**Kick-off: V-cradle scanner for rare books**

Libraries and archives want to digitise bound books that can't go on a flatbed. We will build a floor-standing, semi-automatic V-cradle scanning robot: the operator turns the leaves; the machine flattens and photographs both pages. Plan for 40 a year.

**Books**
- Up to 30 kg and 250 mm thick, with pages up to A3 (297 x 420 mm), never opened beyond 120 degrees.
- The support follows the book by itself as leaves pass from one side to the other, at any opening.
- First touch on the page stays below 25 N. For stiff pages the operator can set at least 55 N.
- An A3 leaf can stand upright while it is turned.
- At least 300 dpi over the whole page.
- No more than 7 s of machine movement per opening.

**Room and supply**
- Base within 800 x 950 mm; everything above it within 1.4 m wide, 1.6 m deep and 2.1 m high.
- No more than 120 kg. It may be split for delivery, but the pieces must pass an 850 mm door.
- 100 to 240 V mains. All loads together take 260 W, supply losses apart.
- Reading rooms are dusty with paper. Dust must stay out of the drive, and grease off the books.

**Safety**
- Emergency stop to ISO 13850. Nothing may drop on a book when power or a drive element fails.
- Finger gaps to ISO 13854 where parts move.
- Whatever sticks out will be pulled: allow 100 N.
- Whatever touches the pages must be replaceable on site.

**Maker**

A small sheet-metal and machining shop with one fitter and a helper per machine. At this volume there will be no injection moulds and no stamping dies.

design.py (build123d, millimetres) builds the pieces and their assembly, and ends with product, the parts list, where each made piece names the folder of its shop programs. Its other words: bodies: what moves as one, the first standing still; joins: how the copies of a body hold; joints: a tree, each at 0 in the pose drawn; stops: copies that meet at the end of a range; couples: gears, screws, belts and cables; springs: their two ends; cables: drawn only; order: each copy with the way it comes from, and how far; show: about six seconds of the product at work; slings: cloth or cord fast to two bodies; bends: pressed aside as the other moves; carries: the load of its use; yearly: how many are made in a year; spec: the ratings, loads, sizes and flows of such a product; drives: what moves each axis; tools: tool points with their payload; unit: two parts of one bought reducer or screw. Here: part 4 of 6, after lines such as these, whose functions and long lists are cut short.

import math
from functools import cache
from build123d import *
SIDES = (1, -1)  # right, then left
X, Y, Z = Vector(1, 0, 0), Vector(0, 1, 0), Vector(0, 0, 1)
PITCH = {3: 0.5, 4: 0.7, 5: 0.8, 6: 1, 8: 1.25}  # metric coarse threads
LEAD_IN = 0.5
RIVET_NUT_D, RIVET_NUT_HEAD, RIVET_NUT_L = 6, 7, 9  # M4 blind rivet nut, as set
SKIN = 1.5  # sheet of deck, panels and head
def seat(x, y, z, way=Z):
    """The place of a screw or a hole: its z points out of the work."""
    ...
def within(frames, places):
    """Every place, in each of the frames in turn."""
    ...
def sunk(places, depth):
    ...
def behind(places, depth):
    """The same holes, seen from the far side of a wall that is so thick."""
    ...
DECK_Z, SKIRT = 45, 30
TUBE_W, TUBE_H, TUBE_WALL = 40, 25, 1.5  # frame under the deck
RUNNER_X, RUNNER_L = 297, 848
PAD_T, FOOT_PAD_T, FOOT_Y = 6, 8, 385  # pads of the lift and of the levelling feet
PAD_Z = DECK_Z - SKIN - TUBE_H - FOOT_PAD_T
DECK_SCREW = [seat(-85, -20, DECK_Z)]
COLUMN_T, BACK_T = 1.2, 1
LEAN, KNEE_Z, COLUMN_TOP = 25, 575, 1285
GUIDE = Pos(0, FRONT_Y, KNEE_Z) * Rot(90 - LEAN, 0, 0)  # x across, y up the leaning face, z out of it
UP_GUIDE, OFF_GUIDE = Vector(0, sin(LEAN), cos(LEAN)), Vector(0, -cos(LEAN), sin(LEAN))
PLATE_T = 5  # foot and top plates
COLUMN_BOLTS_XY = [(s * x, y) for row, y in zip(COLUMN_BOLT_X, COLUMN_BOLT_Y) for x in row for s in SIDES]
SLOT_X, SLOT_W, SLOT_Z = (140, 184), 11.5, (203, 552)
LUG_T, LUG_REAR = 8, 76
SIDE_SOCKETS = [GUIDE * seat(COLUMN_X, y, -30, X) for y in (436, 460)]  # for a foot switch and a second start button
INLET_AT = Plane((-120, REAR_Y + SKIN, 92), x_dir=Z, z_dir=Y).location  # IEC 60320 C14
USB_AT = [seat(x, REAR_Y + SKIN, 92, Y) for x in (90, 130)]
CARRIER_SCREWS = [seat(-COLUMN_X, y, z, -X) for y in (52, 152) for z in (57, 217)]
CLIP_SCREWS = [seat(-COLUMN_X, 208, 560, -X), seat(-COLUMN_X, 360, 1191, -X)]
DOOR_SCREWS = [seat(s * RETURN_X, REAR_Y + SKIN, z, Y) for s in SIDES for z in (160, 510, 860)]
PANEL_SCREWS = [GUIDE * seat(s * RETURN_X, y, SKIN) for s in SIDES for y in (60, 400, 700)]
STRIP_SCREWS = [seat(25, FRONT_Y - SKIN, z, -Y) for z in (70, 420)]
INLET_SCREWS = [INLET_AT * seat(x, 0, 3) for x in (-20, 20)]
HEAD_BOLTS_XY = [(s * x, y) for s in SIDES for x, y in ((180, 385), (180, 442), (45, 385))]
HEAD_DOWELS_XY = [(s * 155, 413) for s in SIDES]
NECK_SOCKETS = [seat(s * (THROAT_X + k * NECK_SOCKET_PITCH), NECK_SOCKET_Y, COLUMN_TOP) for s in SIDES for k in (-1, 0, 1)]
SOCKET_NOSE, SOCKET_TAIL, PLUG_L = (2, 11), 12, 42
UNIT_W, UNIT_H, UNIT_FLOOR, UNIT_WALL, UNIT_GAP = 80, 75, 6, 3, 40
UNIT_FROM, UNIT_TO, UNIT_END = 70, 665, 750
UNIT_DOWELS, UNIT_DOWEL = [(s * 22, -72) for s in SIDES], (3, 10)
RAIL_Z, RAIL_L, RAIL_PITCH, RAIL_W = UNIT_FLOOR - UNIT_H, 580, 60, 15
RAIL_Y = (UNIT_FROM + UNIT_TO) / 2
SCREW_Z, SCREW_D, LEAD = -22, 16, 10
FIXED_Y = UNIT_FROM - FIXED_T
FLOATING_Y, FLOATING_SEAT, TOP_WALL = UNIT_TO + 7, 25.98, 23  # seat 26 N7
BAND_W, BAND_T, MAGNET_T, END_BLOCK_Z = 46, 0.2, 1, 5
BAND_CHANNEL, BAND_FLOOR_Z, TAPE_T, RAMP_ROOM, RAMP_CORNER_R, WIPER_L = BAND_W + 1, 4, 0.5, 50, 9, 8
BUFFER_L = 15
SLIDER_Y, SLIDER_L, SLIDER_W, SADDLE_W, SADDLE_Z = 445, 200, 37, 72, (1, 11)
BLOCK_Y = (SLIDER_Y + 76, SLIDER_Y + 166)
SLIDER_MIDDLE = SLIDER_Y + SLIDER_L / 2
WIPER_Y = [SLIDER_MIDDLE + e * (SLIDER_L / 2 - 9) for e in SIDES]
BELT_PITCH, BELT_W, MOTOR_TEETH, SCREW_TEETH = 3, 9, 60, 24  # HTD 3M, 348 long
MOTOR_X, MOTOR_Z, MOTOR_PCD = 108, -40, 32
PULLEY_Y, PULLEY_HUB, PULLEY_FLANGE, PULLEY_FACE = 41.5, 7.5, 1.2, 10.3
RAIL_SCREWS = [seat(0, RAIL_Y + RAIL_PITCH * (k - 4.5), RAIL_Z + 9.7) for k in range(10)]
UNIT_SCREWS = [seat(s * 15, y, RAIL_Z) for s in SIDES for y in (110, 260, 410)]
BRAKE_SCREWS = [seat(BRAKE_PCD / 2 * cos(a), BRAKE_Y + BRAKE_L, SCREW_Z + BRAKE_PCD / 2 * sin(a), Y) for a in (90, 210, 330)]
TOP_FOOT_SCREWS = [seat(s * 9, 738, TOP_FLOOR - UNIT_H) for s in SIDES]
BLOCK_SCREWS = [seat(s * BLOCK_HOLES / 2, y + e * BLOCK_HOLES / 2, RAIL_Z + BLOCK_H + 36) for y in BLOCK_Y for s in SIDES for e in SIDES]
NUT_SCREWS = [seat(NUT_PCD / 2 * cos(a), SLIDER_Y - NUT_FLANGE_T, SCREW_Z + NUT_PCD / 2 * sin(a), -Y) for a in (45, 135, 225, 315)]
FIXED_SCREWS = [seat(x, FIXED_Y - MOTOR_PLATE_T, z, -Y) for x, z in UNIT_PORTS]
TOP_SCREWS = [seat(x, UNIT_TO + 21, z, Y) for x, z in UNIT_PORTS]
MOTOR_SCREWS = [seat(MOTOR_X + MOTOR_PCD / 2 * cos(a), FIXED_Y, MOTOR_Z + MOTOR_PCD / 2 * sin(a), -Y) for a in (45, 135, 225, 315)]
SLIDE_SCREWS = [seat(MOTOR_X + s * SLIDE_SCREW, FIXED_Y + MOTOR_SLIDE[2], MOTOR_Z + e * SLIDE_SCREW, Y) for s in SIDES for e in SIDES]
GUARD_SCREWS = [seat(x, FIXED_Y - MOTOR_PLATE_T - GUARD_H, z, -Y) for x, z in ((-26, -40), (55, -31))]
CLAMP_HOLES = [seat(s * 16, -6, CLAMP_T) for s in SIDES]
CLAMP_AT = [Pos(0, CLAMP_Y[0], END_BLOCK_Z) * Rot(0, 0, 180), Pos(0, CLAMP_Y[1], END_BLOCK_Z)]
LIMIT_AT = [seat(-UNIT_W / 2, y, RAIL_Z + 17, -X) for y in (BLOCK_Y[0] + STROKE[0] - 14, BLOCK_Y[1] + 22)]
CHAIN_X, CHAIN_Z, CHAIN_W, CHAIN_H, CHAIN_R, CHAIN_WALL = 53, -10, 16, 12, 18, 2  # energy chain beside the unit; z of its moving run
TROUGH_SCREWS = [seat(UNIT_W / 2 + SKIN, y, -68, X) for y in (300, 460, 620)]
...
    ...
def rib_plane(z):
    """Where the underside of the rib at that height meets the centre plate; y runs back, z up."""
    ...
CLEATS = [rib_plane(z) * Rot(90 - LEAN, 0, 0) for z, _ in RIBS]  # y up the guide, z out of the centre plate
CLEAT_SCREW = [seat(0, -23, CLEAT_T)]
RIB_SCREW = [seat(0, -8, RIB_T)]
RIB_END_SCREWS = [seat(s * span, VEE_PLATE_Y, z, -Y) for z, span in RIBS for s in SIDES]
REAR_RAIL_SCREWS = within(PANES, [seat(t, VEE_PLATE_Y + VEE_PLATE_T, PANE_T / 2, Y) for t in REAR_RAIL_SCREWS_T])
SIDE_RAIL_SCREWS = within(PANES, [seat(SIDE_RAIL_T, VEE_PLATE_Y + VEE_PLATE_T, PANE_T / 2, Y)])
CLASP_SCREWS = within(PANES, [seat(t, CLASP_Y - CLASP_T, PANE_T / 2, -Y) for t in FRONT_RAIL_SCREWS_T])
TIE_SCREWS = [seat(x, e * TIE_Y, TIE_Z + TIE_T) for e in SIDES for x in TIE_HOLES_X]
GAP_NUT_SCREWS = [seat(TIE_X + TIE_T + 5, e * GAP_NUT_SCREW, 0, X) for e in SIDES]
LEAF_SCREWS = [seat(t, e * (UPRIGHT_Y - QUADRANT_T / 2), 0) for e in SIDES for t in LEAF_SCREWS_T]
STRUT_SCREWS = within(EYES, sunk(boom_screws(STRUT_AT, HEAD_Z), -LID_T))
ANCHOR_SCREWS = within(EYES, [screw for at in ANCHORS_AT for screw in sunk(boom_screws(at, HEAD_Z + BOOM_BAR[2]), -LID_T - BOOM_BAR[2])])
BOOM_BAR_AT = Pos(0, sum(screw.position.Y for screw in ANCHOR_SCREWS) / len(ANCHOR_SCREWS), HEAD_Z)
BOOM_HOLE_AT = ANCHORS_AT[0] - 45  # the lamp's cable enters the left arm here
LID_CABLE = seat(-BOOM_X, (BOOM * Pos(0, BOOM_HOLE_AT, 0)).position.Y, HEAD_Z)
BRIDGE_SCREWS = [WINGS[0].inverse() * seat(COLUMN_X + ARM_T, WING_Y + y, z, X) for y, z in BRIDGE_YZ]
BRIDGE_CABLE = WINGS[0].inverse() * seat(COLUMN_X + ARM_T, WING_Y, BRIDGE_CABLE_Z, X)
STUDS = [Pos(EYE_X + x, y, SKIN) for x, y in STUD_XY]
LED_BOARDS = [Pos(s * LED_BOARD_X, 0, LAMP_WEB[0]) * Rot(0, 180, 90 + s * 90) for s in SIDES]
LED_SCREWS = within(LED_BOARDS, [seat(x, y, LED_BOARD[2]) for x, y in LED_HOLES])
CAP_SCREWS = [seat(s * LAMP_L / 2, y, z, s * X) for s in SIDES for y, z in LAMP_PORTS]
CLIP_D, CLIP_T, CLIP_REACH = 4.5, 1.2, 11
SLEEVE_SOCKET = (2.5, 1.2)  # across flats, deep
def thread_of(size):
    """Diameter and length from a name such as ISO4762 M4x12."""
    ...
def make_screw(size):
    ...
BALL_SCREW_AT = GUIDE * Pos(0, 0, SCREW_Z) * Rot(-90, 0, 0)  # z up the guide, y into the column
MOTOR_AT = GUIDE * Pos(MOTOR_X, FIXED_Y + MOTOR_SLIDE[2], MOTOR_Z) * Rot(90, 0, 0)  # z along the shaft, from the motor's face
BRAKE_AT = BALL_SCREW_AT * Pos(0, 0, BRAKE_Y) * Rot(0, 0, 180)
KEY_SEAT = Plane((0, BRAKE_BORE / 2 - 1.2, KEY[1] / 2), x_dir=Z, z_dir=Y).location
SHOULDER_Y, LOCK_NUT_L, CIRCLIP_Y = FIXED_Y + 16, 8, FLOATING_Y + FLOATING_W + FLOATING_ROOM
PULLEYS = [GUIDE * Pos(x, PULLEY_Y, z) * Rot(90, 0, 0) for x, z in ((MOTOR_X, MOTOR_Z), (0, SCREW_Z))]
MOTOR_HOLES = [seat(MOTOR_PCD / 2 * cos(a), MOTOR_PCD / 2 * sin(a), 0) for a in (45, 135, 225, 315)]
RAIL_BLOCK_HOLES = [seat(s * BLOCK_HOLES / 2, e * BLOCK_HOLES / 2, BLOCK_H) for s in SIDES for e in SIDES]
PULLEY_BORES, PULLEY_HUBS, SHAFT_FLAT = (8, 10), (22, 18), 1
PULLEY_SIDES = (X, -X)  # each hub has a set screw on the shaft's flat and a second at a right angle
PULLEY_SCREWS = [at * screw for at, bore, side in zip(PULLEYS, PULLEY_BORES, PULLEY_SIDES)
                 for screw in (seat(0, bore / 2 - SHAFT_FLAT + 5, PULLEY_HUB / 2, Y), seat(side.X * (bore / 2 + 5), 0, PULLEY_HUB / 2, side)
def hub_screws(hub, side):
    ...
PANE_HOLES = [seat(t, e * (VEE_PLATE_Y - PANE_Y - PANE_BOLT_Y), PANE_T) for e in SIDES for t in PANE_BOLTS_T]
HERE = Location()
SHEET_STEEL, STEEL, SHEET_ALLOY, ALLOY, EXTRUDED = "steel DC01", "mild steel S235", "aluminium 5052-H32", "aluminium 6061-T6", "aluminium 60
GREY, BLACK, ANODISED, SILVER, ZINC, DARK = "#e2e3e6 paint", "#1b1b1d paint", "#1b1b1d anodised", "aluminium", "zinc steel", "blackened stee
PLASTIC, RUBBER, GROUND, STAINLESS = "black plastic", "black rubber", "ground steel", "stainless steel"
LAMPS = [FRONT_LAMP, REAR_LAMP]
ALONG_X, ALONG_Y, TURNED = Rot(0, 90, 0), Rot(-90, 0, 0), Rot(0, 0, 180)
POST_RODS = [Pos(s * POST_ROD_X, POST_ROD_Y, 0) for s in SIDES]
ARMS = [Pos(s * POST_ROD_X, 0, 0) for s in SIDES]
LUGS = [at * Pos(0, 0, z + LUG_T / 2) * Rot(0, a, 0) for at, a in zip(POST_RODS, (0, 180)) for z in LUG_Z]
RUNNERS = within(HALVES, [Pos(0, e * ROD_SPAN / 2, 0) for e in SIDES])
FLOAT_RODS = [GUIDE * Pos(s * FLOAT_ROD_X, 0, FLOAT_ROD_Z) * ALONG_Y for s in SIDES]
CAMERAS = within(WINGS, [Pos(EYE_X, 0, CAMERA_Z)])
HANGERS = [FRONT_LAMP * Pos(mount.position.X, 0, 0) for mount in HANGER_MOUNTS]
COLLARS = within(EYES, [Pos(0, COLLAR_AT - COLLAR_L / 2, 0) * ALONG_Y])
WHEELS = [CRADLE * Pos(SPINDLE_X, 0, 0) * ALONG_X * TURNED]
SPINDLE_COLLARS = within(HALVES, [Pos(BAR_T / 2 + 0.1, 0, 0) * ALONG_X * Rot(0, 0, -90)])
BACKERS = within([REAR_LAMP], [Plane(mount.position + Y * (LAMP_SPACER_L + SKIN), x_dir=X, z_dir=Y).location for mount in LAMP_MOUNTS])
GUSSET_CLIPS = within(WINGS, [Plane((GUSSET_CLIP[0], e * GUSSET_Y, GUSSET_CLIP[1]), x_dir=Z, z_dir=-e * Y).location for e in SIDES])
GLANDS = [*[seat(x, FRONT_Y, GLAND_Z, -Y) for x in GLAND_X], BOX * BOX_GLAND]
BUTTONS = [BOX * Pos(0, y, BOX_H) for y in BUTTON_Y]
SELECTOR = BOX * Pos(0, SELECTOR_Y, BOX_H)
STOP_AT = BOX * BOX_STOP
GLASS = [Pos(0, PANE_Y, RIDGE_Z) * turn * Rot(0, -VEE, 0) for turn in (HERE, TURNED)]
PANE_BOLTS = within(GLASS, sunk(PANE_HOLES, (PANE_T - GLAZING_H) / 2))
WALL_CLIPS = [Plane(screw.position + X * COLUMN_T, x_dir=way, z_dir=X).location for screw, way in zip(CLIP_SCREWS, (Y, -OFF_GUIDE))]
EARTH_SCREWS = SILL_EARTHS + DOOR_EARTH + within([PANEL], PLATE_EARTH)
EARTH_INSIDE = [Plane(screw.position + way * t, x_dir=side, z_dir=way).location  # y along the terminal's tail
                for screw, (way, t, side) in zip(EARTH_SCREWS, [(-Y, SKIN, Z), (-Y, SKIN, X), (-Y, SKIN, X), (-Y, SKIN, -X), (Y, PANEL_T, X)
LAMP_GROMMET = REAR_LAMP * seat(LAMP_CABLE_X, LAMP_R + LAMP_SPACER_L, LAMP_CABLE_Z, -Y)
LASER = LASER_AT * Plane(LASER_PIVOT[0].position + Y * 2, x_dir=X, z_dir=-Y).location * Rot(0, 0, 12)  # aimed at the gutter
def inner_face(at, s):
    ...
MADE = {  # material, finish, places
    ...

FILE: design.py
    "Lid": (SHEET_ALLOY, GREY, [HERE]),
    "Mask": (SHEET_ALLOY, GREY, [HERE]),
    "Bridge rod": (ALLOY, SILVER, [Pos(0, WING_Y + y, z) * ALONG_X for y, z in BRIDGE_YZ]),
    "Camera arm": (SHEET_ALLOY, BLACK, WINGS),
    "Gusset": (SHEET_ALLOY, BLACK, within(WINGS, [Pos(0, e * (GUSSET_Y + GUSSET_T / 2), 0) for e in SIDES])),
    "Camera plate": (ALLOY, ANODISED, CAMERAS),
    "Wing shell": (SHEET_ALLOY, GREY, WINGS),
    "Wing strip": (ALLOY, GREY, within(WINGS, [Pos(WING_STRIP_X, screw.position.Y, SKIN) for screw in WING_SCREWS[::3]])),
    "Wing floor": (SHEET_ALLOY, GREY, WINGS),
    "Port disc": (SHEET_ALLOY, BLACK, WINGS),
    "Camera cover": ("ABS", PLASTIC, within(WINGS, [Pos(COVER_X, 0, WING_T + COVER_GAP)])),
    "Cover ring": ("ABS", PLASTIC, within(WINGS, [Pos(COVER_X, 0, WING_T)])),
    "Laser bracket": (SHEET_ALLOY, GREY, [LASER_AT]),
    "Lamp profile": (EXTRUDED, ANODISED, LAMPS),
    "Lamp cap": (SHEET_ALLOY, ANODISED, within(LAMPS, [Pos(s * (LAMP_L - LAMP_CAP_T) / 2, 0, 0) for s in SIDES])),
    "Diffuser": ("acrylic", "white plastic", within(LAMPS, [Pos(0, 0, DIFFUSER_Z)])),
    "LED board": ("FR4", "white plastic", within(LAMPS, LED_BOARDS)),
    "Lamp spacer": (ALLOY, ANODISED, within([REAR_LAMP], LAMP_MOUNTS)),
    "Lamp backer": (ALLOY, SILVER, BACKERS),
    "Hanger": (ALLOY, ANODISED, HANGERS),
    "Cross rod": (ALLOY, ANODISED, [BOOM * ALONG_X]),
    "Knuckle": (ALLOY, ANODISED, within(BOOMS, [ALONG_Y])),
    "Boom": (EXTRUDED, ANODISED, BOOMS),
    "Strut": (ALLOY, ANODISED, within(EYES, [Pos(0, STRUT_AT, 0)])),
    "Front anchor": (ALLOY, ANODISED, within(EYES, [Pos(0, ANCHORS_AT[0], 0)])),
    "Rear anchor": (ALLOY, ANODISED, within(EYES, [Pos(0, ANCHORS_AT[1], 0)])),
    "Boom bar": (ALLOY, ANODISED, [BOOM_BAR_AT]),
}


def thread(male, m, start, end, pitch=None):
    return {"male": male, "d": m, "pitch": pitch or PITCH[m], "from": list(start), "to": list(end)}


def tapped_holes(places, m, depth):
    return [thread(False, m, at.position, (at * Pos(0, 0, -depth)).position) for at in places]


def axial(male, m, z0, z1, pitch=None):
    return [thread(male, m, (0, 0, z0), (0, 0, z1), pitch)]


def unit(name, material, finish, grams, threads=(), **more):
    return {"bought": name, "material": material, "finish": finish, "grams": grams, **({"threads": list(threads)} if threads else {}), **more}


def standard(name, finish=ZINC):
    return {"bought": name, "finish": finish}


RAIL = "profile rail and carriage 15, standard, 580 long, 11.4 kN"
BALL_SCREW = "ball screw and nut 16 x 10, thread 605 long, 10.8 kN"
MOTOR = "planetary gear motor 42 mm, 24 V 2.8 A, 420 rpm, 0.8 N m"
BRAKE = "spring-applied brake 0.5 N m, 24 V, bore 6, 46 x 25"
LIFT_UNIT = "lifting column actuator 24 V 4 A, 1500 N, 20 mm/s, worm gear motor with telescopic lead screw, Hall sensor and end switches"
SPINDLE = "right and left lead screw Tr12 x 2 with two flanged bronze nuts"
CAMERA = "area CCD camera 50 megapixel, 12 V 12 W, USB, rotary shutter, with lens 55 mm"
STOP = "emergency stop 24 V 1 A for a 16.2 hole, short body, mushroom head 30, latching, with block of two break contacts"
SOCKET = "round metal panel socket 16 mm, keyed, 5 A, with nut"
SIDE_SOCKET = "round metal panel socket 16 mm, keyed, push-pull, 1 A, with nut"
BUTTON = "push button with green cap, M16, momentary, 24 V 1 A"
ROTARY = "rotary switch 3 positions, 24 V 0.3 A, with pointer knob"
GLAND = "nylon cable gland M12 x 1.5 with lock nut, clamps 3.5 to 7 mm"
WELD_NUT, RIVET_NUT = "hexagon weld nut DIN 929 M8, unplated", "blind rivet nut M4, small countersunk head, sheet 0.5-3, steel"
CLIP = "nylon P-clip 4.5 mm, 10 wide, M4, black"
USB = "panel socket USB B, 22 mm"
GASKET = "silicone glazing channel 6 x 7 for 4 mm glass, cut to length"
END_GASKET = "silicone glazing channel 6 x 21 for 4 mm glass, cut to length and punched"
BOOK = "bound book, 320 x 250 x 50"
LIFT_THREADS = [[seat(x, y, z, way) for x, y in LIFT_BOLTS_XY] for z, way in ((DECK_Z, -Z), (LIFT_TOP, Z))]


def shaft_ends(length):
    return tapped_holes([seat(0, 0, 0, -Z), seat(0, 0, length)], 5, 12)


def collar_thread(bore, d, length):
    return tapped_holes([seat(0, -d / 2, length / 2, -Y)], 5, (d - bore) / 2)


def supply_threads(pitch, m):
    return tapped_holes([seat(s * pitch[0], e * pitch[1], 0, -Z) for s in SIDES for e in SIDES], m, 6)


def pulley(teeth, bore, hub, side, kind, grams):
    return unit(f"timing pulley HTD 3M, {teeth} teeth, 9 mm belt, bore {bore}, {kind}", "aluminium 6061", SILVER, grams, tapped_holes(hub_screws(hub, side), 4, (hub - bore) / 2))


POST_ROD_L, FLOAT_ROD_L = LUG_Z[1] + LUG_T - LUG_Z[0], CARRIAGE_Y[1] - CARRIAGE_Y[0]
FIXED_BEARINGS = [BALL_SCREW_AT * Pos(0, 0, y) for y in (FIXED_Y, FIXED_Y + 8)]
BOUGHT = {  # entry, places
    "Foot": (unit("screw-in levelling glide M8 x 25, 25 across, 100 kg", "steel", PLASTIC, 14, axial(True, 8, PAD_Z - 0.5, PAD_Z + 24.5)), [Pos(s * RUNNER_X, e * FOOT_Y, 0) for s in SIDES for e in SIDES]),
    "Deck nut": (standard("CLINCH M4"), behind(DECK_SCREW, SKIN)),
    "Column nut": (standard("CLINCH M4"), behind(PANEL_SCREWS[:3] + DOOR_SCREWS[:3] + PANEL_SCREWS[3:] + DOOR_SCREWS[3:], SKIN + COLUMN_T)),
    "Strip nut": (standard("CLINCH M4"), behind(STRIP_SCREWS, SKIN + COLUMN_T)),
    "Cheek nut": (standard("CLINCH M4"), [nut for k in (0, 3) for nut in behind(LID_SCREWS[k:k + 3], LID_T + CHEEK_T) + behind(NAPE_SCREWS[k:k + 3], SKIN + CHEEK_T)]),
    "Throat nut": (standard("CLINCH M4"), behind(MASK_SCREWS, MASK_T + SKIN) + behind(LASER_SCREWS, 2 + SKIN)),
    "Plate nut": (standard("CLINCH M4"), within([PANEL], behind(within(DRIVERS, DRIVER_SCREWS), 2 + PANEL_T) + behind(DIN_SCREWS, 1 + PANEL_T))),
    "Port nut": (standard("CLINCH M4"), within(WINGS, behind(PORT_SCREWS, PORT_T + SKIN + ARM_T))),
    "Foot weld nut": (unit(WELD_NUT, "mild steel S235", GREY, 6, axial(False, 8, 0, 6.5)), [seat(x, y, DECK_Z - SKIN - TUBE_WALL, -Z) for x, y in COLUMN_BOLTS_XY]),

    "Top weld nut": (unit(WELD_NUT, "mild steel S235", GREY, 6, axial(False, 8, 0, 6.5)), [seat(x, y, COLUMN_TOP - PLATE_T, -Z) for x, y in HEAD_BOLTS_XY]),
    "Lower rivet nut": (unit(RIVET_NUT, "steel", ZINC, 1.1, axial(False, 4, 4.5 - RIVET_NUT_L, -RIVET_NUT_L)), LOWER_SPINE_NUTS),
    "Upper rivet nut": (unit(RIVET_NUT, "steel", ZINC, 1.1, axial(False, 4, 4.5 - RIVET_NUT_L, -RIVET_NUT_L)), within([GUIDE], UPPER_SPINE_NUTS)),
    "Stud": (standard("STUD M5x50"), within(WINGS, STUDS)),
    "Lower stud nut": (standard("ISO4032 M5"), within(CAMERAS, [seat(x, y, -CAMERA_PLATE_T, -Z) for x, y in STUD_XY])),
    "Upper stud nut": (standard("ISO4032 M5"), within(CAMERAS, [seat(x, y, 0) for x, y in STUD_XY])),
    "Standoff": (standard("STANDOFF M3x8"), [PANEL * BOARD_AT * Pos(x, y, 0) for x, y in BOARD_HOLES]),
    "Dowel": (standard("ISO2338 6x12", GROUND), [Pos(x, y, COLUMN_TOP - PLATE_T) for x, y in HEAD_DOWELS_XY]),
    "Unit dowel": (standard("ISO2338 3x10", GROUND), within([GUIDE], sunk(unit_dowels(UNIT_FROM, -Y) + unit_dowels(UNIT_TO, Y), UNIT_DOWEL[1] / 2))),
    "Spring pin": (standard("ISO2338 4x32", GROUND), [GUIDE * seat(0, SPRING_PIN_Y, SPRING_Z, s * X) for s in SIDES]),  # they meet, and shut the hooks in
    "Post pin": (standard("ISO2338 4x32", GROUND), [GUIDE * seat(-SPRING_PIN[1] / 2, SPRING_POST_Y, SPRING_Z, X)]),
    "Post rod": (unit("hardened shaft 16 h6 x 403", "hardened shaft steel", GROUND, 636), within(POST_RODS, [Pos(0, 0, LUG_Z[0])])),
    "Post bush": (unit("linear ball bush 16 x 28 x 37, standard, 774 N", "bearing steel", GROUND, 69),
                  within(POST_RODS, sunk([seat(0, 0, z, way) for z, way in zip(GUIDE_BLOCK_Z, (-Z, Z))], LEAD_IN + SHORT_BUSH[2]))),
    "Lift ring": (unit("rubber stop ring 16 x 34 x 3", "rubber", RUBBER, 2.5), within(POST_RODS, [Pos(0, 0, LUG_Z[0] + LUG_T), Pos(0, 0, LUG_Z[1] - RING_T)])),
    "Rail": (unit(RAIL, "bearing steel", GROUND, 840), [GUIDE]),
    "Rail block": (unit(RAIL, "bearing steel", GROUND, 180, tapped_holes(RAIL_BLOCK_HOLES, 4, 6)), [GUIDE * Pos(0, y, RAIL_Z) for y in BLOCK_Y]),
    "Ball screw": (unit(BALL_SCREW, "bearing steel", GROUND, 880, axial(True, 12, FIXED_Y - LOCK_NUT_L, FIXED_Y + 1, 1)), [BALL_SCREW_AT]),
    "Ball nut": (unit(BALL_SCREW, "bearing steel", GROUND, 241), [BALL_SCREW_AT * Pos(0, 0, SLIDER_Y)]),
    "Lock nut": (unit("bearing lock nut M12 x 1, self-locking", "steel", DARK, 10, axial(False, 12, 0, LOCK_NUT_L, 1)), [BALL_SCREW_AT * seat(0, 0, FIXED_Y, -Z)]),
    "Fixed inner ring": (standard("BEARING 6001", GROUND), FIXED_BEARINGS),
    "Fixed outer ring": (standard("BEARING 6001", GROUND), FIXED_BEARINGS),
    "Floating inner ring": (standard("BEARING 6000", GROUND), [BALL_SCREW_AT * Pos(0, 0, FLOATING_Y)]),
    "Floating outer ring": (standard("BEARING 6000", GROUND), [BALL_SCREW_AT * Pos(0, 0, FLOATING_Y)]),
    "Circlip": (unit("retaining ring DIN 471 for a 10 mm shaft", "spring steel", DARK, 0.4, flexible=True), [BALL_SCREW_AT * Pos(0, 0, CIRCLIP_Y)]),
    "Buffer": (unit("rubber buffer ring 17 x 28 x 15", "rubber", RUBBER, 7), [BALL_SCREW_AT * Pos(0, 0, y) for y in (UNIT_FROM, UNIT_TO - BUFFER_L)]),
    "Gear motor": (unit(MOTOR, "steel", ZINC, 700, tapped_holes(MOTOR_HOLES, 4, 8)), [MOTOR_AT]),
    "Motor shaft": (unit(MOTOR, "steel", GROUND, 15), [MOTOR_AT]),
    "Brake": (unit(BRAKE, "mild steel S235", ZINC, 177), [BRAKE_AT]),
    "Brake rotor": (unit(BRAKE, "steel", DARK, 13), [BRAKE_AT]),
    "Brake key": (unit("parallel key DIN6885 A 2 x 2 x 8, steel C45", "steel C45", GROUND, 0.24), [BRAKE_AT * KEY_SEAT]),
    "Encoder": (unit("modular encoder 5 V, 500 lines, bore 6, 26 x 12, self-adhesive", "PBT", PLASTIC, 12), [BRAKE_AT]),
    "Motor pulley": (pulley(MOTOR_TEETH, PULLEY_BORES[0], PULLEY_HUBS[0], PULLEY_SIDES[0], "without flanges", 75), PULLEYS[:1]),
    "Screw pulley": (pulley(SCREW_TEETH, PULLEY_BORES[1], PULLEY_HUBS[1], PULLEY_SIDES[1], "two flanges", 13), PULLEYS[1:]),
    "Belt": (unit("timing belt round-tooth 3 mm, 9 wide, endless, 348 long, 116 teeth", "rubber", RUBBER, 7, flexible=True),
             [GUIDE * Plane((0, PULLEY_Y - PULLEY_HUB - PULLEY_FLANGE - PULLEY_FACE / 2, SCREW_Z), x_dir=(MOTOR_X, 0, MOTOR_Z - SCREW_Z), z_dir=Y).location]),
    "Cover band": (unit("magnetic stainless cover band for linear units, 46 x 0.2, cut to length", "stainless steel 430", STAINLESS, 42, flexible=True), [GUIDE]),
    "Magnet strip": (unit("self-adhesive magnet strip 3 x 1, cut to length", "rubber", RUBBER, 6), [GUIDE * Pos(s * (BAND_W + UNIT_GAP) / 4, RAIL_Y, -MAGNET_T) for s in SIDES]),
    "Slide tape": (unit("self-adhesive nylon slide tape 0.5, 46 x 98", "PA6", "white plastic", 2.5), [GUIDE * Pos(0, SLIDER_MIDDLE, BAND_FLOOR_Z)]),
    "Wiper": (unit("felt wiper strip 8 x 11, 47 long", "felt", "dark grey felt", 1.5), [GUIDE * Pos(0, y, BAND_T) for y in WIPER_Y]),
    "Energy chain": (unit("energy chain 16 x 12, radius 18, with end links, 290 long", "PA6", PLASTIC, 30, flexible=True), [GUIDE * Pos(CHAIN_X, 0, 0)]),
    "Chain nut": (standard("ISO4032 M3"), within([GUIDE], behind(CHAIN_SCREWS[:1], CHAIN_WALL + SKIN) + behind(CHAIN_SCREWS[1:], CHAIN_WALL + CHAIN_BRACKET_T))),
    "Limit switch": (unit("inductive proximity sensor M8 x 1, 24 V, PNP, 3 mm", "stainless steel 303", STAINLESS, 15, axial(True, 8, 0, -UNIT_WALL - 2, 1)), within([GUIDE], LIMIT_AT)),
    "Fork sensor": (unit("fork light barrier sensor 5 mm, 24 V, PNP", "PBT", PLASTIC, 5), [GUIDE * Pos(0, y, CARRIAGE_Z) for y in FORK_Y]),
    "Float rod": (unit("hardened shaft 12 h6 x 263, ends tapped M5", "hardened shaft steel", "chrome", 230, shaft_ends(FLOAT_ROD_L)), within(FLOAT_RODS, [Pos(0, 0, CARRIAGE_Y[0])])),
    "Float bush": (unit("linear ball bush 12 x 21 x 57, long, 657 N", "bearing steel", GROUND, 80), within(FLOAT_RODS, [Pos(0, 0, y - FLOAT_BUSH[2] / 2) for y in HOUSING_Y])),
    "Mouth ring": (unit("nylon ring 12.4 x 21 x 4, turned to order", "PA6", PLASTIC, 1), within(MADE["Float housing"][-1], [Pos(FLOAT_ROD_X, HOUSING_L / 2 - LEAD_IN - END_RING[1], FLOAT_ROD_Z) * ALONG_Y])),
    "Heel ring": (unit("nylon ring 12.4 x 17 x 4, turned to order", "PA6", PLASTIC, 0.5), within(MADE["Float housing"][-1], [Pos(FLOAT_ROD_X, LEAD_IN - HOUSING_L / 2, FLOAT_ROD_Z) * ALONG_Y])),
    "Float ring": (unit("rubber stop ring 12 x 26 x 3", "rubber", RUBBER, 1.5), within(FLOAT_RODS, [Pos(0, 0, CARRIAGE_Y[0])])),
    "Bumper": (unit("rubber stop ring 12 x 26 x 15", "rubber", RUBBER, 7), within(FLOAT_RODS, [Pos(0, 0, CARRIAGE_Y[1] - BUMPER_L)])),
    "Pane": (unit("toughened low-iron glass 502 x 370 x 4, polished, four holes, one edge mitred", "glass", "clear", 1850), GLASS),
    "Pane bush": (unit("nylon spacer 4.2 x 5.8 x 4", "pa6", "white plastic", 0.1), within(GLASS, sunk(PANE_HOLES, PANE_T))),
    "Pane nut": (unit("countersunk sleeve nut M3 x 7, sleeve 4, hexagon socket, set with thread lock", "steel", DARK, 0.4, axial(False, 3, -SLEEVE_SOCKET[1], -PANE_SLEEVE[1])), behind(PANE_BOLTS, GLAZING_H)),
    "Rear gasket": (unit(END_GASKET, "silicone", RUBBER, 20), MADE["Rear rail"][-1]),
    "Front gasket": (unit(END_GASKET, "silicone", RUBBER, 10), MADE["Front rail"][-1]),
    "Side gasket": (unit(GASKET, "silicone", RUBBER, 11), MADE["Side rail"][-1]),
    "Lift base": (unit(LIFT_UNIT, "aluminium 6063", SILVER, 800, tapped_holes(LIFT_THREADS[0], 8, 15)), [Pos(0, LIFT_Y, 0)]),
    "Lift motor": (unit(LIFT_UNIT, "steel", DARK, 1200), [Pos(0, LIFT_Y, 0)]),
    "Lift stage": (unit(LIFT_UNIT, "aluminium 6063", SILVER, 650), [Pos(0, LIFT_Y, 0)]),
    "Lift screw": (unit(LIFT_UNIT, "steel", GROUND, 350), [Pos(0, LIFT_Y, 0)]),
    "Lift head": (unit(LIFT_UNIT, "aluminium 6063", SILVER, 1200, tapped_holes(LIFT_THREADS[1], 8, 15)), [Pos(0, LIFT_Y, 0)]),
    "Lift mount": (unit("flanged rubber bush 18 x 16 with bonded steel sleeve for M8, 600 N", "rubber", RUBBER, 10), MOUNTS),
    "Lift washer": (unit("large washer M8, 8.4 x 24 x 2", "steel", DARK, 6), MOUNTS),
    "Handset": (unit("hand switch for lifting column, 4 keys, 24 V", "ABS", "grey plastic", 60), [HANDSET_AT]),
    "Cradle rod": (unit("hardened shaft 16 h6 x 530", "hardened shaft steel", "chrome", 836), [at * Pos(-POST_T / 2, 0, 0) * ALONG_X for at in POSTS[2:]]),
    "Cradle ring": (unit("rubber stop ring 16 x 34 x 3", "rubber", RUBBER, 2.5), [inner_face(at, math.copysign(1, at.position.X)) for at in POSTS]),
    "Runner bush": (unit("linear ball bush 16 x 28 x 37, standard, 774 N", "bearing steel", GROUND, 69),  # two in each runner take the tipping of a heavy book
                    within(RUNNERS, [Pos(x, 0, 0) * ALONG_X for x in (RUNNER_BLOCK[1] + BUSH_PROUD - SHORT_BUSH[2], RUNNER_BLOCK[1] + BUSH_PROUD - 2 * SHORT_BUSH[2])])),
    "Centre bush": (unit("linear ball bush 16 x 28 x 37, standard, 774 N", "bearing steel", GROUND, 69), [CRADLE * Pos(-SHORT_BUSH[2] / 2, e * ROD_SPAN / 2, 0) * ALONG_X for e in SIDES]),
    "Spindle bush": (unit("sintered bush 12 x 16 x 16", "sintered bronze", "bronze", 9), [CRADLE * Pos(-BAR_T / 2, 0, 0) * ALONG_X]),
    "Spindle": (unit(SPINDLE, "stainless steel 303", STAINLESS, 205, tapped_holes([seat(0, 0, 0, -Z)], 5, 12)), [CRADLE * Pos(-SPINDLE_X, 0, 0) * ALONG_X]),
    "Gap nut": (unit(SPINDLE, "phosphor bronze", "bronze", 40), within(HALVES, [Pos(TIE_X, 0, 0) * ALONG_X])),
    "End washer": (unit("large washer M5, 5.3 x 15 x 1.2", "steel", ZINC, 1.5), [HALVES[1] * Pos(SPINDLE_X, 0, 0) * ALONG_X]),
    "Spindle collar": (unit("shaft collar 12 x 22 x 10", "steel", DARK, 20, collar_thread(*SPINDLE_COLLAR)), SPINDLE_COLLARS),
    "Push button": (unit(BUTTON, "PBT", "#2f9e55 plastic", 12, axial(True, 16, 0, -16, 1)), BUTTONS),
    "Button nut": (unit(BUTTON, "brass", "chrome", 3, axial(False, 16, 0, 3, 1)), behind(BUTTONS, BOX_WALL)),
    "Selector": (unit(ROTARY, "PBT", PLASTIC, 12, axial(True, 10, -BOX_WALL, 5, 0.75)), [SELECTOR]),
    "Selector nut": (unit(ROTARY, "brass", "chrome", 1.5, axial(False, 10, 0, 2.5, 0.75)), [SELECTOR]),
    "Knob": (unit(ROTARY, "ABS", PLASTIC, 6), [SELECTOR]),
    "Stop button": (unit(STOP, "PA6", "red plastic", 12, axial(True, 16, 0, -12, 1)), [STOP_AT]),
    "Stop contacts": (unit(STOP, "PA6", PLASTIC, 6, axial(False, 16, 0, 11, 1)), behind([STOP_AT], BOX_WALL)),
    "Socket": (unit(SOCKET, "zinc", "chrome", 11, axial(True, 16, 0, -SOCKET_TAIL, 1) + axial(True, 16, *SOCKET_NOSE, 1)), NECK_SOCKETS),
    "Side socket": (unit(SIDE_SOCKET, "zinc", "chrome", 11, axial(True, 16, 0, -SOCKET_TAIL, 1)), SIDE_SOCKETS),
    "Side socket nut": (unit(SIDE_SOCKET, "brass", "chrome", 3, axial(False, 16, 0, 3, 1)), behind(SIDE_SOCKETS, COLUMN_T)),
    "Socket nut": (unit(SOCKET, "brass", "chrome", 3, axial(False, 16, 0, 3, 1)), behind(NECK_SOCKETS, PLATE_T)),
    "Plug": (unit("round metal cable plug 16 mm, keyed, 5 A, with coupling ring", "zinc", "chrome", 18, axial(False, 16, SOCKET_NOSE[0] + 2, SOCKET_NOSE[1], 1)), NECK_SOCKETS),
    "USB socket": (unit(USB, "PA6", PLASTIC, 14, axial(True, 22, 0, -24, 1)), USB_AT),
    "USB nut": (unit(USB, "PA6", PLASTIC, 2, axial(False, 22, 0, 5, 1)), behind(USB_AT, SKIN)),
    "Inlet": (unit("power entry module IEC 60320 C14, 250 V 10 A, with two-pole switch and fuse T4 A", "PA6", PLASTIC, 32), [INLET_AT]),
    "Inlet nut": (standard("ISO4032 M3"), behind(INLET_SCREWS, 3 + SKIN)),
    "Earth nut": (standard("ISO4032 M4"), EARTH_INSIDE),
    "Earth lock nut": (standard("ISO4032 M4"), sunk(EARTH_INSIDE, -4)),
    "Earth terminal": (unit("ring terminal M4, 1.5 mm2", "copper", "tin", 1), sunk(EARTH_INSIDE, -3.2)),
    "Clip": (unit(CLIP, "pa6", PLASTIC, 0.65, flexible=True), WALL_CLIPS),
    "Clip nut": (standard("ISO4032 M4"), sunk(WALL_CLIPS, -2 * CLIP_T)),
    "Gusset clip": (unit(CLIP, "pa6", PLASTIC, 0.65, flexible=True), GUSSET_CLIPS),
    "Gusset clip nut": (standard("ISO4032 M4"), sunk(GUSSET_CLIPS, -2 * CLIP_T)),
    "Gland": (unit(GLAND, "pa6", "#e2e3e6 plastic", 4, axial(True, 12, 0, -8, 1.5)), GLANDS),
    "Gland nut": (unit(GLAND, "pa6", "#e2e3e6 plastic", 1, axial(False, 12, 0, 5, 1.5)), behind(GLANDS[:3], COLUMN_T) + behind(GLANDS[3:], BOX_WALL)),
    "Bridge liner": (unit("push-in rubber cable bush 30 x 24, 7 long", "rubber", RUBBER, 2.5), within(WINGS, [BRIDGE_CABLE])),
    "Yoke liner": (unit("push-in rubber cable bush 6 x 3, 10 long", "rubber", RUBBER, 0.3), [GUIDE * seat(YOKE_CABLE[0], CARRIAGE_Y[1] + YOKE_T, YOKE_CABLE[1], Y)]),
    "Small grommet": (unit("rubber grommet for an 8 mm hole, 8 x 5, 1.5 mm panel", "rubber", RUBBER, 0.3), [LAMP_GROMMET, seat(*LASER_CABLE_XY, HEAD_FLOOR_Z, -Z)]),
    "Liner": (unit("push-in rubber cable bush 10 x 7.5, 4 long", "rubber", RUBBER, 0.3), [LID_CABLE, *within(BOOMS[1:], [seat(0, y, -BOOM_D / 2, -Z) for y in (BOOM_CABLE_AT, BOOM_HOLE_AT)])]),
    "Lamp liner": (unit("push-in rubber cable bush 10 x 7.5, 7 long", "rubber", RUBBER, 0.4), within(LAMPS, [seat(LAMP_CABLE_X, LAMP_R, LAMP_CABLE_Z, Y)])),
    "Main supply": (unit("enclosed power supply 100-240 V to 24 V 13.4 A, 320 W", "aluminium 5052", SILVER, 900, supply_threads(SUPPLY_HOLES, 4)), [PANEL * SUPPLY_AT]),
    "Camera supply": (unit("enclosed power supply 100-240 V to 12 V 4.2 A, 50 W", "aluminium 5052", SILVER, 230, supply_threads(SMALL_SUPPLY_HOLES, 3)), [SMALL_SUPPLY_AT]),
    "Driver": (unit("dc servo driver 24 V, 5 A, 10 A peak, with encoder input", "aluminium 5052", BLACK, 180), within([PANEL], DRIVERS)),
    "DIN rail": (unit("top-hat rail 35 x 7.5, 300 long", "steel", ZINC, 100), [ON_PANEL * Pos(0, DIN_Y, 0)]),
    "Controller": (unit("programmable controller 24 V 5 W, 14 inputs, 10 outputs, with rail clip", "PC", "grey plastic", 350), [ON_PANEL * Pos(CONTROLLER_X, DIN_Y, 0)]),
    "Safety relay": (unit("safety relay 24 V 2 W, two channels, monitored reset, 3 make contacts 6 A and 1 break, with rail clip", "PC", "#e3b91c plastic", 190), [ON_PANEL * Pos(RELAY_X, DIN_Y, 0)]),
    "Terminals": (unit("row of 16 terminal blocks 2.5 mm2, 24 A, with rail clip", "PA6", "grey plastic", 130), [ON_PANEL * Pos(TERMINALS_X, DIN_Y, 0)]),
    "Camera": (unit(CAMERA, "aluminium 6061", BLACK, 1000, tapped_holes(sunk(CAMERA_SCREWS, CAMERA_PLATE_T), 4, 8) + axial(False, LENS_MOUNT[0], 0, LENS_MOUNT[1] + 2, 1)), CAMERAS),
    "Lens": (unit(CAMERA, "aluminium 6061", BLACK, 250, axial(True, LENS_MOUNT[0], 0, LENS_MOUNT[1], 1)), CAMERAS),
    "Laser": (unit("line laser 24 V, 1 mW, class 1, in swivel block", "aluminium 6061", BLACK, 25, tapped_holes([seat(0, 0, 0)], 3, 6)), [LASER]),
    "Collar": (unit("set collar for 25 tube, 25.6 x 35 x 12", "aluminium 6061", BLACK, 15, collar_thread(BOOM_BORE, COLLAR_D, COLLAR_L)), COLLARS),
    "Boom plug": (unit("ribbed end plug for round tube 25 x 2", "LDPE", PLASTIC, 2.5), within(BOOMS, [Pos(0, KNUCKLE_L / 2 + BOOM_L, 0) * ALONG_Y])),
    "Book cover": (unit(BOOK, "card", "#6b2a1e paint", 350, prop=True), [CRADLE]),
    "Book block": (unit(BOOK, "card", "#f1e8d2 paint", 2400, prop=True), [CRADLE]),
}

# Set screws, camera nuts, and the screws of all that moves go in with medium thread locker.
SCREWS = {  # size, finish, seats
    "Column bolt": ("ISO4762 M8x16", ZINC, [seat(x, y, DECK_Z + PLATE_T) for x, y in COLUMN_BOLTS_XY]),
    "Lift foot bolt": ("ISO4762 M8x20", ZINC, [seat(x, LIFT_Y + y, DECK_Z - SKIN - PAD_T, -Z) for x, y in LIFT_BOLTS_XY]),
    "Head bolt": ("ISO4762 M8x20", ZINC, [seat(x, y, COLUMN_TOP + NECK_PLATE_T) for x, y in HEAD_BOLTS_XY]),
    "Deck screw": ("ISO7380 M4x8", DARK, DECK_SCREW),
    "Wall clip screw": ("ISO7380 M4x10", ZINC, CLIP_SCREWS),
    "Gusset clip screw": ("ISO7380 M4x10", ZINC, behind(GUSSET_CLIPS, GUSSET_T)),
    "Carrier screw": ("ISO7380 M4x6", ZINC, CARRIER_SCREWS),
    "Door screw": ("ISO7380 M4x8", ZINC, DOOR_SCREWS),
    "Panel screw": ("ISO7380 M4x8", DARK, PANEL_SCREWS),
    "Strip screw": ("ISO7380 M4x8", ZINC, STRIP_SCREWS),
    "Inlet screw": ("ISO10642 M3x10", DARK, INLET_SCREWS),
    "Earth screw": ("ISO7380 M4x12", ZINC, EARTH_SCREWS),  # their seats are masked from the coat
    "Lug set screw": ("ISO4026 M4x10", DARK, within(LUGS, [seat(0, ROD_D / 2 + 10, 0, Y)])),
    "Plate screw": ("ISO7380 M4x12", ZINC, within([PANEL], PLATE_SCREWS)),
    "Supply screw": ("ISO7380 M4x6", ZINC, within([PANEL], SUPPLY_SCREWS)),
    "Camera supply screw": ("ISO10642 M3x8", ZINC, SMALL_SUPPLY_SCREWS),
    "Driver screw": ("ISO7380 M4x8", ZINC, within([PANEL], within(DRIVERS, DRIVER_SCREWS) + DIN_SCREWS)),
    "Board screw": ("ISO7380 M3x6", ZINC, [PANEL * BOARD_AT * seat(x, y, STANDOFF_L + BOARD[2]) for x, y in BOARD_HOLES]),
    "Rail screw": ("ISO4762 M4x14", DARK, within([GUIDE], RAIL_SCREWS)),
    "Unit screw": ("ISO10642 M4x16", DARK, within([GUIDE], UNIT_SCREWS + TOP_FOOT_SCREWS)),
    "Block screw": ("ISO4762 M4x40", DARK, within([GUIDE], BLOCK_SCREWS)),
    "Nut screw": ("ISO4762 M5x20", DARK, within([GUIDE], NUT_SCREWS)),
    "Fixed screw": ("ISO4762 M5x35", DARK, within([GUIDE], FIXED_SCREWS)),
    "Top screw": ("ISO4762 M5x30", DARK, within([GUIDE], TOP_SCREWS)),
    "Motor screw": ("ISO4762 M4x10", DARK, within([GUIDE], MOTOR_SCREWS)),
    "Slide screw": ("ISO4762 M4x10", DARK, within([GUIDE], SLIDE_SCREWS)),
    "Brake screw": ("ISO4762 M3x35", DARK, within([GUIDE], BRAKE_SCREWS)),
    "Trough screw": ("ISO7380 M4x8", DARK, within([GUIDE], TROUGH_SCREWS)),
    "Chain bracket screw": ("ISO7380 M3x8", DARK, within([GUIDE], CHAIN_BRACKET_SCREWS)),
    "Chain screw": ("ISO7380 M3x8", DARK, within([GUIDE], CHAIN_SCREWS)),
    "Guard screw": ("ISO7380 M4x30", DARK, within([GUIDE], GUARD_SCREWS)),
    "Pulley set screw": ("ISO4026 M4x5", DARK, PULLEY_SCREWS),
    "Clamp screw": ("ISO10642 M4x10", DARK, within([GUIDE], within(CLAMP_AT, CLAMP_HOLES))),
    "Carriage screw": ("ISO10642 M5x20", DARK, within([GUIDE], CARRIAGE_SCREWS)),
    "Yoke screw": ("ISO4762 M5x20", DARK, within([GUIDE], YOKE_SCREWS + FLOAT_ROD_SCREWS)),
    "Fork screw": ("ISO4762 M3x8", DARK, within([GUIDE], FORK_SCREWS)),
    "Outer housing screw": ("ISO7380 M5x16", ZINC, within([GUIDE], OUTER_SCREWS)),
    "Inner housing screw": ("ISO7380 M5x16", DARK, within([GUIDE], INNER_SCREWS)),
    "Grease screw": ("ISO7380 M4x5", ZINC, within([GUIDE], GREASE_SCREWS)),
    "Flag screw": ("ISO4762 M3x8", DARK, within([GUIDE], FLAG_SCREWS)),
    "Spring post screw": ("ISO10642 M4x16", DARK, within([GUIDE], SPRING_POST_SCREW)),
    "Cleat screw": ("ISO7380 M5x20", ZINC, within(CLEATS, CLEAT_SCREW)),
    "Rib screw": ("ISO7380 M4x14", ZINC, within([rib_plane(z) for z, _ in RIBS], RIB_SCREW)),
    "Rib end screw": ("ISO7380 M4x12", ZINC, RIB_END_SCREWS),
    "Rear rail screw": ("ISO7380 M3x10", DARK, REAR_RAIL_SCREWS),
    "Side rail screw": ("ISO7380 M4x14", DARK, SIDE_RAIL_SCREWS),
    "Clasp screw": ("ISO7380 M3x8", ZINC, CLASP_SCREWS),
    "Pane bolt": ("ISO10642 M3x8", DARK, PANE_BOLTS),
    "Beam screw": ("ISO7380 M5x16", DARK, within(ARMS, [seat(s * (BEAM_W / 2 + BLADE_T), y, TABLE_LOW - BEAM_H / 2, s * X) for s in SIDES for y in BEAM_SCREWS_Y])),
    "Guide screw": ("ISO4762 M6x50", DARK, [seat(s * (SLOT_X[0] - BLADE_T / 2), y, z, -s * X) for s in SIDES for y, z in BLOCK_SCREWS_YZ]),
    "Table screw": ("ISO7380 M5x22", DARK, TABLE_SCREWS),
    "Lift top bolt": ("ISO7380 M8x30", DARK, sunk(MOUNTS, -WASHER_T)),
    "Post screw": ("ISO4762 M5x25", DARK, within(POSTS, POST_SCREWS)),

    "Post set screw": ("ISO4026 M5x10", DARK, within(POSTS, [seat(0, 0, ROD_D / 2 + 10)])),
    "Handset screw": ("ISO7380 M4x10", DARK, HANDSET_SCREWS),
    "Bracket screw": ("ISO7380 M4x10", DARK, BRACKET_SCREWS),
    "Box screw": ("TAPPING 2.9x13", DARK, within([BOX], BOX_SCREWS)),
    "Wheel set screw": ("ISO4026 M5x10", DARK, within(WHEELS, [seat(WHEEL_SEAT_D / 2 + 10, 0, WHEEL_T / 2, X)])),
    "Collar set screw": ("ISO4026 M5x5", DARK, within(SPINDLE_COLLARS, [seat(0, -SPINDLE_D / 2 - 5, SPINDLE_COLLAR[2] / 2, -Y)])),
    "Spindle screw": ("ISO7380 M5x10", ZINC, within(HALVES[1:], [seat(SPINDLE_X + 1.2, 0, 0, X)])),
    "Tie screw": ("ISO7380 M5x12", DARK, within(HALVES, TIE_SCREWS)),
    "Gap nut screw": ("ISO7380 M4x10", DARK, within(HALVES, GAP_NUT_SCREWS)),
    "Upright screw": ("ISO7380 M5x12", ZINC, within(HALVES, [seat(x, e * (UPRIGHT_Y + UPRIGHT_T), z, e * Y) for e in SIDES for x, z in BRACKET_HOLES])),
    "Quadrant screw": ("ISO4762 M6x14", DARK, within(HALVES, [seat(x, e * (UPRIGHT_Y - QUADRANT_T), z, -e * Y) for e in SIDES for x, z in (PIVOT, LOCK)])),
    "Leaf screw": ("ISO10642 M3x10", DARK, within([half * LEAF for half in HALVES], LEAF_SCREWS)),
    "Bridge screw": ("ISO4762 M6x20", DARK, within(WINGS, BRIDGE_SCREWS)),
    "Camera screw": ("ISO4762 M4x12", DARK, within(CAMERAS, CAMERA_SCREWS)),
    "Port screw": ("ISO7380 M4x10", DARK, within(WINGS, PORT_SCREWS)),
    "Wing screw": ("ISO7380 M3x8", ZINC, within(WINGS, WING_SCREWS)),
    "Cover screw": ("ISO7380 M4x10", DARK, within(WINGS, COVER_SCREWS)),
    "Mask screw": ("ISO7380 M4x8", ZINC, MASK_SCREWS),
    "Lid screw": ("ISO7380 M4x10", ZINC, LID_SCREWS),
    "Nape screw": ("ISO7380 M4x8", ZINC, NAPE_SCREWS),
    "Laser bracket screw": ("ISO7380 M4x8", ZINC, LASER_SCREWS),
    "Laser screw": ("ISO7380 M3x6", DARK, within([LASER_AT], LASER_PIVOT)),
    "LED screw": ("ISO7380 M3x6", ZINC, within(LAMPS, LED_SCREWS)),
    "Cap screw": ("ISO7380 M3x10", DARK, within(LAMPS, CAP_SCREWS)),
    "Spacer screw": ("ISO4762 M5x45", DARK, sunk(BACKERS, -BACKER[2])),
    "Hanger screw": ("ISO4762 M5x20", DARK, within([FRONT_LAMP], sunk(HANGER_MOUNTS, -HANGER_FOOT))),
    "Hanger set screw": ("ISO4026 M5x5", DARK, within(HANGERS, [seat(0, HANGER_EYE[0], HANGER_EYE[1] + ROD_D / 2 + 5)])),
    "Knuckle set screw": ("ISO4026 M6x8", DARK, within(BOOMS, [seat(0, -ROD_D / 2 - 8, 0, -Y)])),
    "Boom set screw": ("ISO4026 M5x5", DARK, within(BOOMS, [seat(0, y, BOOM_D / 2 + 5) for y in (COLLAR_AT, *ANCHORS_AT)])),
    "Strut screw": ("ISO7380 M5x12", DARK, STRUT_SCREWS),
    "Anchor screw": ("ISO7380 M5x20", DARK, ANCHOR_SCREWS),
}
PLACES = {name: row[-1] for table in (MADE, BOUGHT, SCREWS) for name, row in table.items()}


def placed(name, part=None):
    """Every copy of a piece; a screw comes from its size."""
    part = part or make_screw(SCREWS[name][0])
    return [at * part for at in PLACES[name]]


# ================================================================ product
def every(*names):
    return [f"{name}-{k + 1}" for name in names for k in range(len(PLACES[name]))]


def share(k, *names, of=2):
    """The copies that belong to the k-th of several like groups."""
    return [copy for name in names for n in [len(PLACES[name]) // of] for copy in every(name)[k * n:(k + 1) * n]]


def place(copy):
    name, number = copy.rsplit("-", 1)
    return PLACES[name][int(number) - 1]


def axis(at, way=Z):
    return (at * Pos(way)).position - at.position


def numbers(vector):
    return [round(value, 5) for value in vector]


def put(copies, way, travel):
    return {"put": [copies] if isinstance(copies, str) else copies, "from": numbers(way), "travel": travel}


def led(copy, *moves):
    """A way in round a corner, from the place outward."""
    return {"put": [copy], "path": [numbers(move) for move in moves]}


def seated(copies, travel=None, way=Z):
    """Steps that bring each copy in along its own axis; a screw comes from a little more than its length away."""
    steps = {}
    for copy in copies:
        name, along = copy.rsplit("-", 1)[0], axis(place(copy), way)
        far = travel or thread_of(SCREWS[name][0])[1] + 2
        steps.setdefault((name, *(round(value, 3) + 0 for value in along)), put([], along, far))["put"].append(copy)
    return list(steps.values())


def driven(*names):
    return seated(every(*names))


def group(name, *steps):
    return {"group": name, "steps": list(steps)}


def first(*copies):
    return {"put": list(copies)}


def joined(kind, copies, others):
    """Each copy to its partner, or all to one; with fewer partners than copies, each partner takes its share."""
    others = [others] if isinstance(others, str) else others
    return [[copy, others[k * len(others) // len(copies)], kind] for k, copy in enumerate(copies)]


def half_steps(k):
    """The runners go onto the rods first, and all else is screwed to them as they stand."""
    out, leaf, n = axis(HALVES[k], X), every("Leaf right", "Leaf left")[k], k + 1
    runners = [step for r in (2 * k, 2 * k + 1) for outer, inner in [share(r, "Runner bush", of=4)]
               for step in (group(f"runner {r + 1}", first(f"Runner-{r + 1}"), put(inner, out, 80), put(outer, out, 40)), put(f"@runner {r + 1}", out, 240))]
    return [*runners, group(f"tie {n}", first(f"Tie-{n}"), put(f"Gap nut-{n}", out, 90), *seated(share(k, "Gap nut screw"))), put(f"@tie {n}", out, 230), *seated(share(k, "Tie screw")),
            *[put(copy, axis(HALVES[k], e * Y), 20) for copy, e in zip(share(k, "Upright"), SIDES)], *seated(share(k, "Upright screw")),
            put(share(k, "Quadrant"), Z, 130), *seated(share(k, "Quadrant screw")), put(leaf, axis(place(leaf)), 20), *seated(share(k, "Leaf screw"))]


def lamp_steps(k):
    return [first(f"Lamp profile-{k + 1}"), *seated([f"Lamp liner-{k + 1}"], 10), put(share(k, "LED board"), axis(LAMPS[k], -Z), 35), *seated(share(k, "LED screw")), put(f"Diffuser-{k + 1}", X, LAMP_L),
            *[put(cap, s * X, 15) for cap, s in zip(share(k, "Lamp cap"), SIDES)], *seated(share(k, "Cap screw"))]


def wing_steps(k):
    up, n = axis(WINGS[k]), k + 1
    return [group(f"bracket {n}", first(f"Camera arm-{n}"), put(share(k, "Gusset"), up, 20), *seated(share(k, "Port nut"), 5), put(share(k, "Stud"), -up, 55), *seated(share(k, "Lower stud nut"), 20, -Z),
                  *seated(share(k, "Gusset clip"), 15), *seated(share(k, "Gusset clip screw")), *seated(share(k, "Gusset clip nut"), 10)),
            put(f"@bracket {n}", axis(WINGS[k], X), 60), *seated(share(k, "Bridge screw")), *seated([f"Bridge liner-{n}"], 12),
            group(f"camera {n}", first(f"Camera-{n}", f"Lens-{n}"), put(f"Camera plate-{n}", -up, 50), *seated(share(k, "Camera screw"))),
            put(f"@camera {n}", up, 60), *seated(share(k, "Upper stud nut"), 12), put(f"Wing floor-{n}", -up, 30), put(f"Port disc-{n}", -up, 20), *seated(share(k, "Port screw")),
            group(f"shell {n}", first(f"Wing shell-{n}"), put(share(k, "Wing strip"), -up, 20), put(f"Cover ring-{n}", up, 20), put(f"Camera cover-{n}", up, 30), *seated(share(k, "Cover screw"))),
            put(f"@shell {n}", up, 200), *seated(share(k, "Wing screw"), 150)]


def earth_steps(n, *onward):
    return [*seated([f"Earth screw-{n}"]), *[led(f"{name}-{n}", 15 * axis(EARTH_INSIDE[n - 1]), *onward) for name in ("Earth nut", "Earth terminal", "Earth lock nut")]]


ORDER = [
    # base, on trestles until its lift is on
    first("Deck-1"), *seated(every("Deck nut"), 5), put(every("Long tube"), -Z, 35), put(every("Cross tube", "Column tube"), -Z, 35), put("Lift pad-1", -Z, 35),
    *seated(every("Foot weld nut"), 30), put(every("Foot pad"), -Z, 15), put(every("Foot"), -Z, 30),
    *driven("Deck screw"), put(every("Lift base", "Lift motor", "Lift stage", "Lift screw", "Lift head"), Z, 30), *driven("Lift foot bolt"),
    # column
    *[group(f"side {k + 1}", first(side), *seated(share(k, "Column nut"), 40)) for k, side in enumerate(every("Column side right", "Column side left"))],
    group("top plate", first("Top plate-1"), *seated(every("Top weld nut"), 5)),
    group("column", first("Foot plate-1"), put("Column front-1", -Y, 30), *seated(every("Strip nut"), 5), put(every("Rod lug"), Y, 30), put("Lower spine-1", Z, 30), put("Upper spine-1", UP_GUIDE, 30),
          put("@top plate", Z, 30), put("@side 1", X, 40), put("@side 2", -X, 40), put("Column back-1", -OFF_GUIDE, 30), put("Sill-1", Y, 30),
          put(every("Dowel"), Z, 15), *seated(every("Lower rivet nut", "Upper rivet nut"), 15), put("Front strip-1", -Y, 20), *driven("Strip screw")),
    put("@column", Z, 30), *driven("Column bolt"),
    put(every("Clip"), X, 15), *driven("Wall clip screw"), led("Clip nut-1", 40 * X, 150 * Y), led("Clip nut-2", 40 * X, 150 * OFF_GUIDE),
    *seated(every("Gland")[:3], 15), *seated(every("Gland nut")[:3], 12),
    group("carrier", first("Supply carrier-1"), put("Camera supply-1", X, 20), *driven("Camera supply screw")),
    led("@carrier", 80 * X, 100 * Z, 280 * Y), *driven("Carrier screw"),
    put("Inlet-1", Y, 30), *driven("Inlet screw"), *seated(every("Inlet nut"), 10), *seated(every("USB socket"), 30), *seated(every("USB nut"), 28),
    *[step for n in (1, 2, 3) for step in earth_steps(n, 80 * Z, 80 * Y)],
    *seated(every("Socket", "Side socket"), 20), *seated(every("Socket nut"), 15), *[led(nut, -50 * X, 70 * OFF_GUIDE) for nut in every("Side socket nut")],
    # upright guides of the table
    *[group(f"guide {k + 1}", first(f"Guide block-{k + 1}"), *seated(share(k, "Post bush"), 45), put(f"Inner blade-{k + 1}", -s * X, 20), put(f"Outer blade-{k + 1}", s * X, 20),
            *seated(share(k, "Guide screw"))) for k, s in enumerate(SIDES)],
    put(every("Lift ring"), Y, 50), put("@guide 1", Y, 730), put("@guide 2", Y, 730), put(every("Post rod"), Z, 430), *driven("Lug set screw"),
    # linear unit
    group("slider", first("Slider-1"), put("Ball nut-1", -UP_GUIDE, 55), *driven("Nut screw"), put(every("Rail block"), -OFF_GUIDE, 30), *driven("Block screw"),
          put("Slide tape-1", OFF_GUIDE, 15), put("Chain bracket-1", UP_GUIDE, 15), *driven("Chain bracket screw")),
    group("fixed end", first("Fixed block-1"), put(["Fixed inner ring-2", "Fixed outer ring-2"], -UP_GUIDE, 20), put(["Fixed inner ring-1", "Fixed outer ring-1"], -UP_GUIDE, 20), put("Buffer-1", UP_GUIDE, 20)),
    group("top end", first("Top block-1"), put("Buffer-2", -UP_GUIDE, 20)),
    group("gear motor", first("Gear motor-1", "Motor shaft-1"), put("Motor slide-1", -UP_GUIDE, 30), *driven("Motor screw")),
    group("belt", first("Screw pulley-1"), led("Belt-1", -50 * axis(place("Belt-1"), X), -25 * UP_GUIDE)),
    group("linear unit", first("Guide profile-1"), *seated(every("Unit dowel"), 10), put(every("Magnet strip"), OFF_GUIDE, 10), put("Rail-1", OFF_GUIDE, 80), *driven("Rail screw"), put("@slider", UP_GUIDE, 250),
          put("@fixed end", -UP_GUIDE, 30), put("Ball screw-1", UP_GUIDE, 660), put("Brake key-1", OFF_GUIDE, 30), put("Lock nut-1", -UP_GUIDE, 35), put("Motor plate-1", -UP_GUIDE, 35), *driven("Fixed screw"),
          put("@top end", UP_GUIDE, 70), *seated(every("Top screw"), 65), put(["Floating inner ring-1", "Floating outer ring-1"], UP_GUIDE, 85), put("Circlip-1", UP_GUIDE, 85),
          put("Brake plate-1", UP_GUIDE, 70), put(every("Brake", "Brake rotor"), UP_GUIDE, 65), *driven("Brake screw"), put("Encoder-1", UP_GUIDE, 40),
          put("@gear motor", UP_GUIDE, 30), put("@belt", -UP_GUIDE, 30), put("Motor pulley-1", -UP_GUIDE, 30), *seated(every("Pulley set screw"), 12), *driven("Slide screw"),
          put("Energy chain-1", X, 30), *seated(["Chain screw-2"]), *seated(["Chain nut-2"], 8), put("Chain trough-1", X, 30), *driven("Trough screw"), *seated(["Chain screw-1"]), *seated(["Chain nut-1"], 8),
          put("Belt guard-1", -UP_GUIDE, 35), *driven("Guard screw"), *seated(every("Limit switch"), 25)),
    put("@linear unit", OFF_GUIDE, 100), *seated(every("Unit screw"), 90), put("Cover band-1", OFF_GUIDE, 20), put(every("Band clamp", "Wiper"), OFF_GUIDE, 20), *driven("Clamp screw"),
    # black panel with the rear lamp
    group("rear lamp", *lamp_steps(1)),
    group("panel", first("Black panel-1"), *seated(["Small grommet-1"], 10), put(every("Lamp spacer"), OFF_GUIDE, 20), put("@rear lamp", OFF_GUIDE, 20),
          *seated(every("Lamp backer"), 15), *driven("Spacer screw")),
    put("@panel", OFF_GUIDE, 40), *driven("Panel screw"),
    # table
    put(every("Beam"), Z, 40), *driven("Beam screw"), group("table", first("Table-1"), put(every("Lift mount"), -Z, 20)),
    put("@table", Z, 30), *driven("Table screw"), put(every("Lift washer"), Z, 10), *driven("Lift top bolt"), put("Handset-1", -Z, 20), *driven("Handset screw"),
    # cradle
    group("cradle", first("Centre bar-1"), put(every("Centre bush", "Spindle bush"), X, 35), put("Spindle-1", X, 160), *seated(every("Spindle collar"), 150), *driven("Collar set screw"),
          put(every("Cradle rod"), X, 300), *half_steps(0), *half_steps(1), *seated(every("Thumb wheel"), 15), *seated(every("Wheel set screw"), 18),
          *seated(every("End washer"), 10), *driven("Spindle screw"),
          *seated(every("Cradle ring"), 20, -Z), put(share(0, "Rod post"), X, 20), put(share(1, "Rod post"), -X, 20), *driven("Post set screw")),
    put("@cradle", Z, 30), *driven("Post screw"),
    put("Box bracket-1", X, 20), *driven("Bracket screw"),
    group("control box", first("Control box-1"), *seated(["Gland-4"], 15), *seated(["Gland nut-4"], 12), *seated(every("Push button"), 30), *seated(every("Button nut"), 35),
          put("Stop contacts-1", axis(BOX, -Z), 30), *seated(every("Stop button"), 20), *seated(every("Selector"), 40, -Z), *seated(every("Selector nut"), 20), *seated(every("Knob"), 20)),
    put("@control box", axis(BOX), 40), *driven("Box screw"),
    # carriage, float and glass
    group("carriage plate", first("Carriage plate-1"), put(every("Fork sensor", "Relief spring"), OFF_GUIDE, 20), *seated(every("Spring pin"), 40), *driven("Fork screw")),
    put("@carriage plate", OFF_GUIDE, 20), *driven("Carriage screw"),
    *[group(f"housing {n}", first(f"Float housing-{n}"), put(f"Float bush-{n}", axis(place(f"Float housing-{n}"), Y), 80),
            put(f"Mouth ring-{n}", axis(place(f"Float housing-{n}"), Y), 10), put(f"Heel ring-{n}", axis(place(f"Float housing-{n}"), -Y), 10), *seated([f"Grease screw-{n}"])) for n in (1, 2, 3, 4)],
    *[group(f"float rod {n}", first(f"Float rod-{n}"), put(f"@housing {2 * n - 1}", -UP_GUIDE, 100), put(f"@housing {2 * n}", UP_GUIDE, 170),
            put(f"Float ring-{n}", -UP_GUIDE, 15), put(f"Bumper-{n}", UP_GUIDE, 25)) for n in (1, 2)],
    group("float", first("Centre plate-1"), put("Flag-1", -OFF_GUIDE, 20), *driven("Flag screw"), put("Spring post-1", -OFF_GUIDE, 20), *driven("Spring post screw"), put("Post pin-1", X, 30),
          put("@float rod 1", -OFF_GUIDE, 40), put("@float rod 2", -OFF_GUIDE, 40), *driven("Outer housing screw", "Inner housing screw")),
    put("@float", OFF_GUIDE, 40), put("Yoke-1", -UP_GUIDE, 45), put("Yoke-2", UP_GUIDE, 20), *driven("Yoke screw"), *seated(every("Yoke liner"), 15), put(every("Cleat"), OFF_GUIDE, 20), *driven("Cleat screw"),
    # the glass is bonded and framed on a V fixture; with its plate and ribs it is a spare that goes on by three screws
    group("glass", first("Pane-1"), put("Pane-2", -X, 20), *seated(every("Pane bush"), 10),
          *[put(every(f"{edge} {name}"), way, 30) for edge, way in (("Rear", Y), ("Front", -Y)) for name in ("gasket", "rail")],
          *seated(every("Pane nut"), 10), *driven("Pane bolt"), put("Clasp-1", -Y, 20), *driven("Clasp screw"),
          *[put(copy, axis(pane, X), 20) for name in ("Side gasket", "Side rail") for copy, pane in zip(every(name), PANES)]),
    group("platen", first("Vee plate-1"), put(every("Upper rib", "Middle rib", "Lower rib"), Y, 20), *driven("Rib end screw"), put("@glass", -Y, 30), *driven("Rear rail screw", "Side rail screw")),
    put("@platen", -Y, 40), *driven("Rib screw"),
    # head
    *[group(f"cheek {k + 1}", first(cheek), *seated(share(k, "Cheek nut"), 40)) for k, cheek in enumerate(every("Cheek right", "Cheek left"))],
    group("head", first("Neck plate-1"), put("Throat-1", -Y, 30), *seated(every("Throat nut"), 5), put("@cheek 1", X, 40), put("@cheek 2", -X, 40),
          *[put(copy, s * X + Y, 30) for name in ("Lower fairing", "Upper fairing", "Outer fairing") for copy, s in zip(every(name), SIDES)], *seated(["Small grommet-2"], 10)),
    put("@head", Z, 30), *seated(every("Head bolt"), 200), *seated(every("Plug"), 25), put(every("Bridge rod"), Z, 80), *wing_steps(0), *wing_steps(1),
    put("Laser bracket-1", -Z, 20), *seated(every("Laser bracket screw"), 150), put("Laser-1", -Z, 40), *driven("Laser screw"),
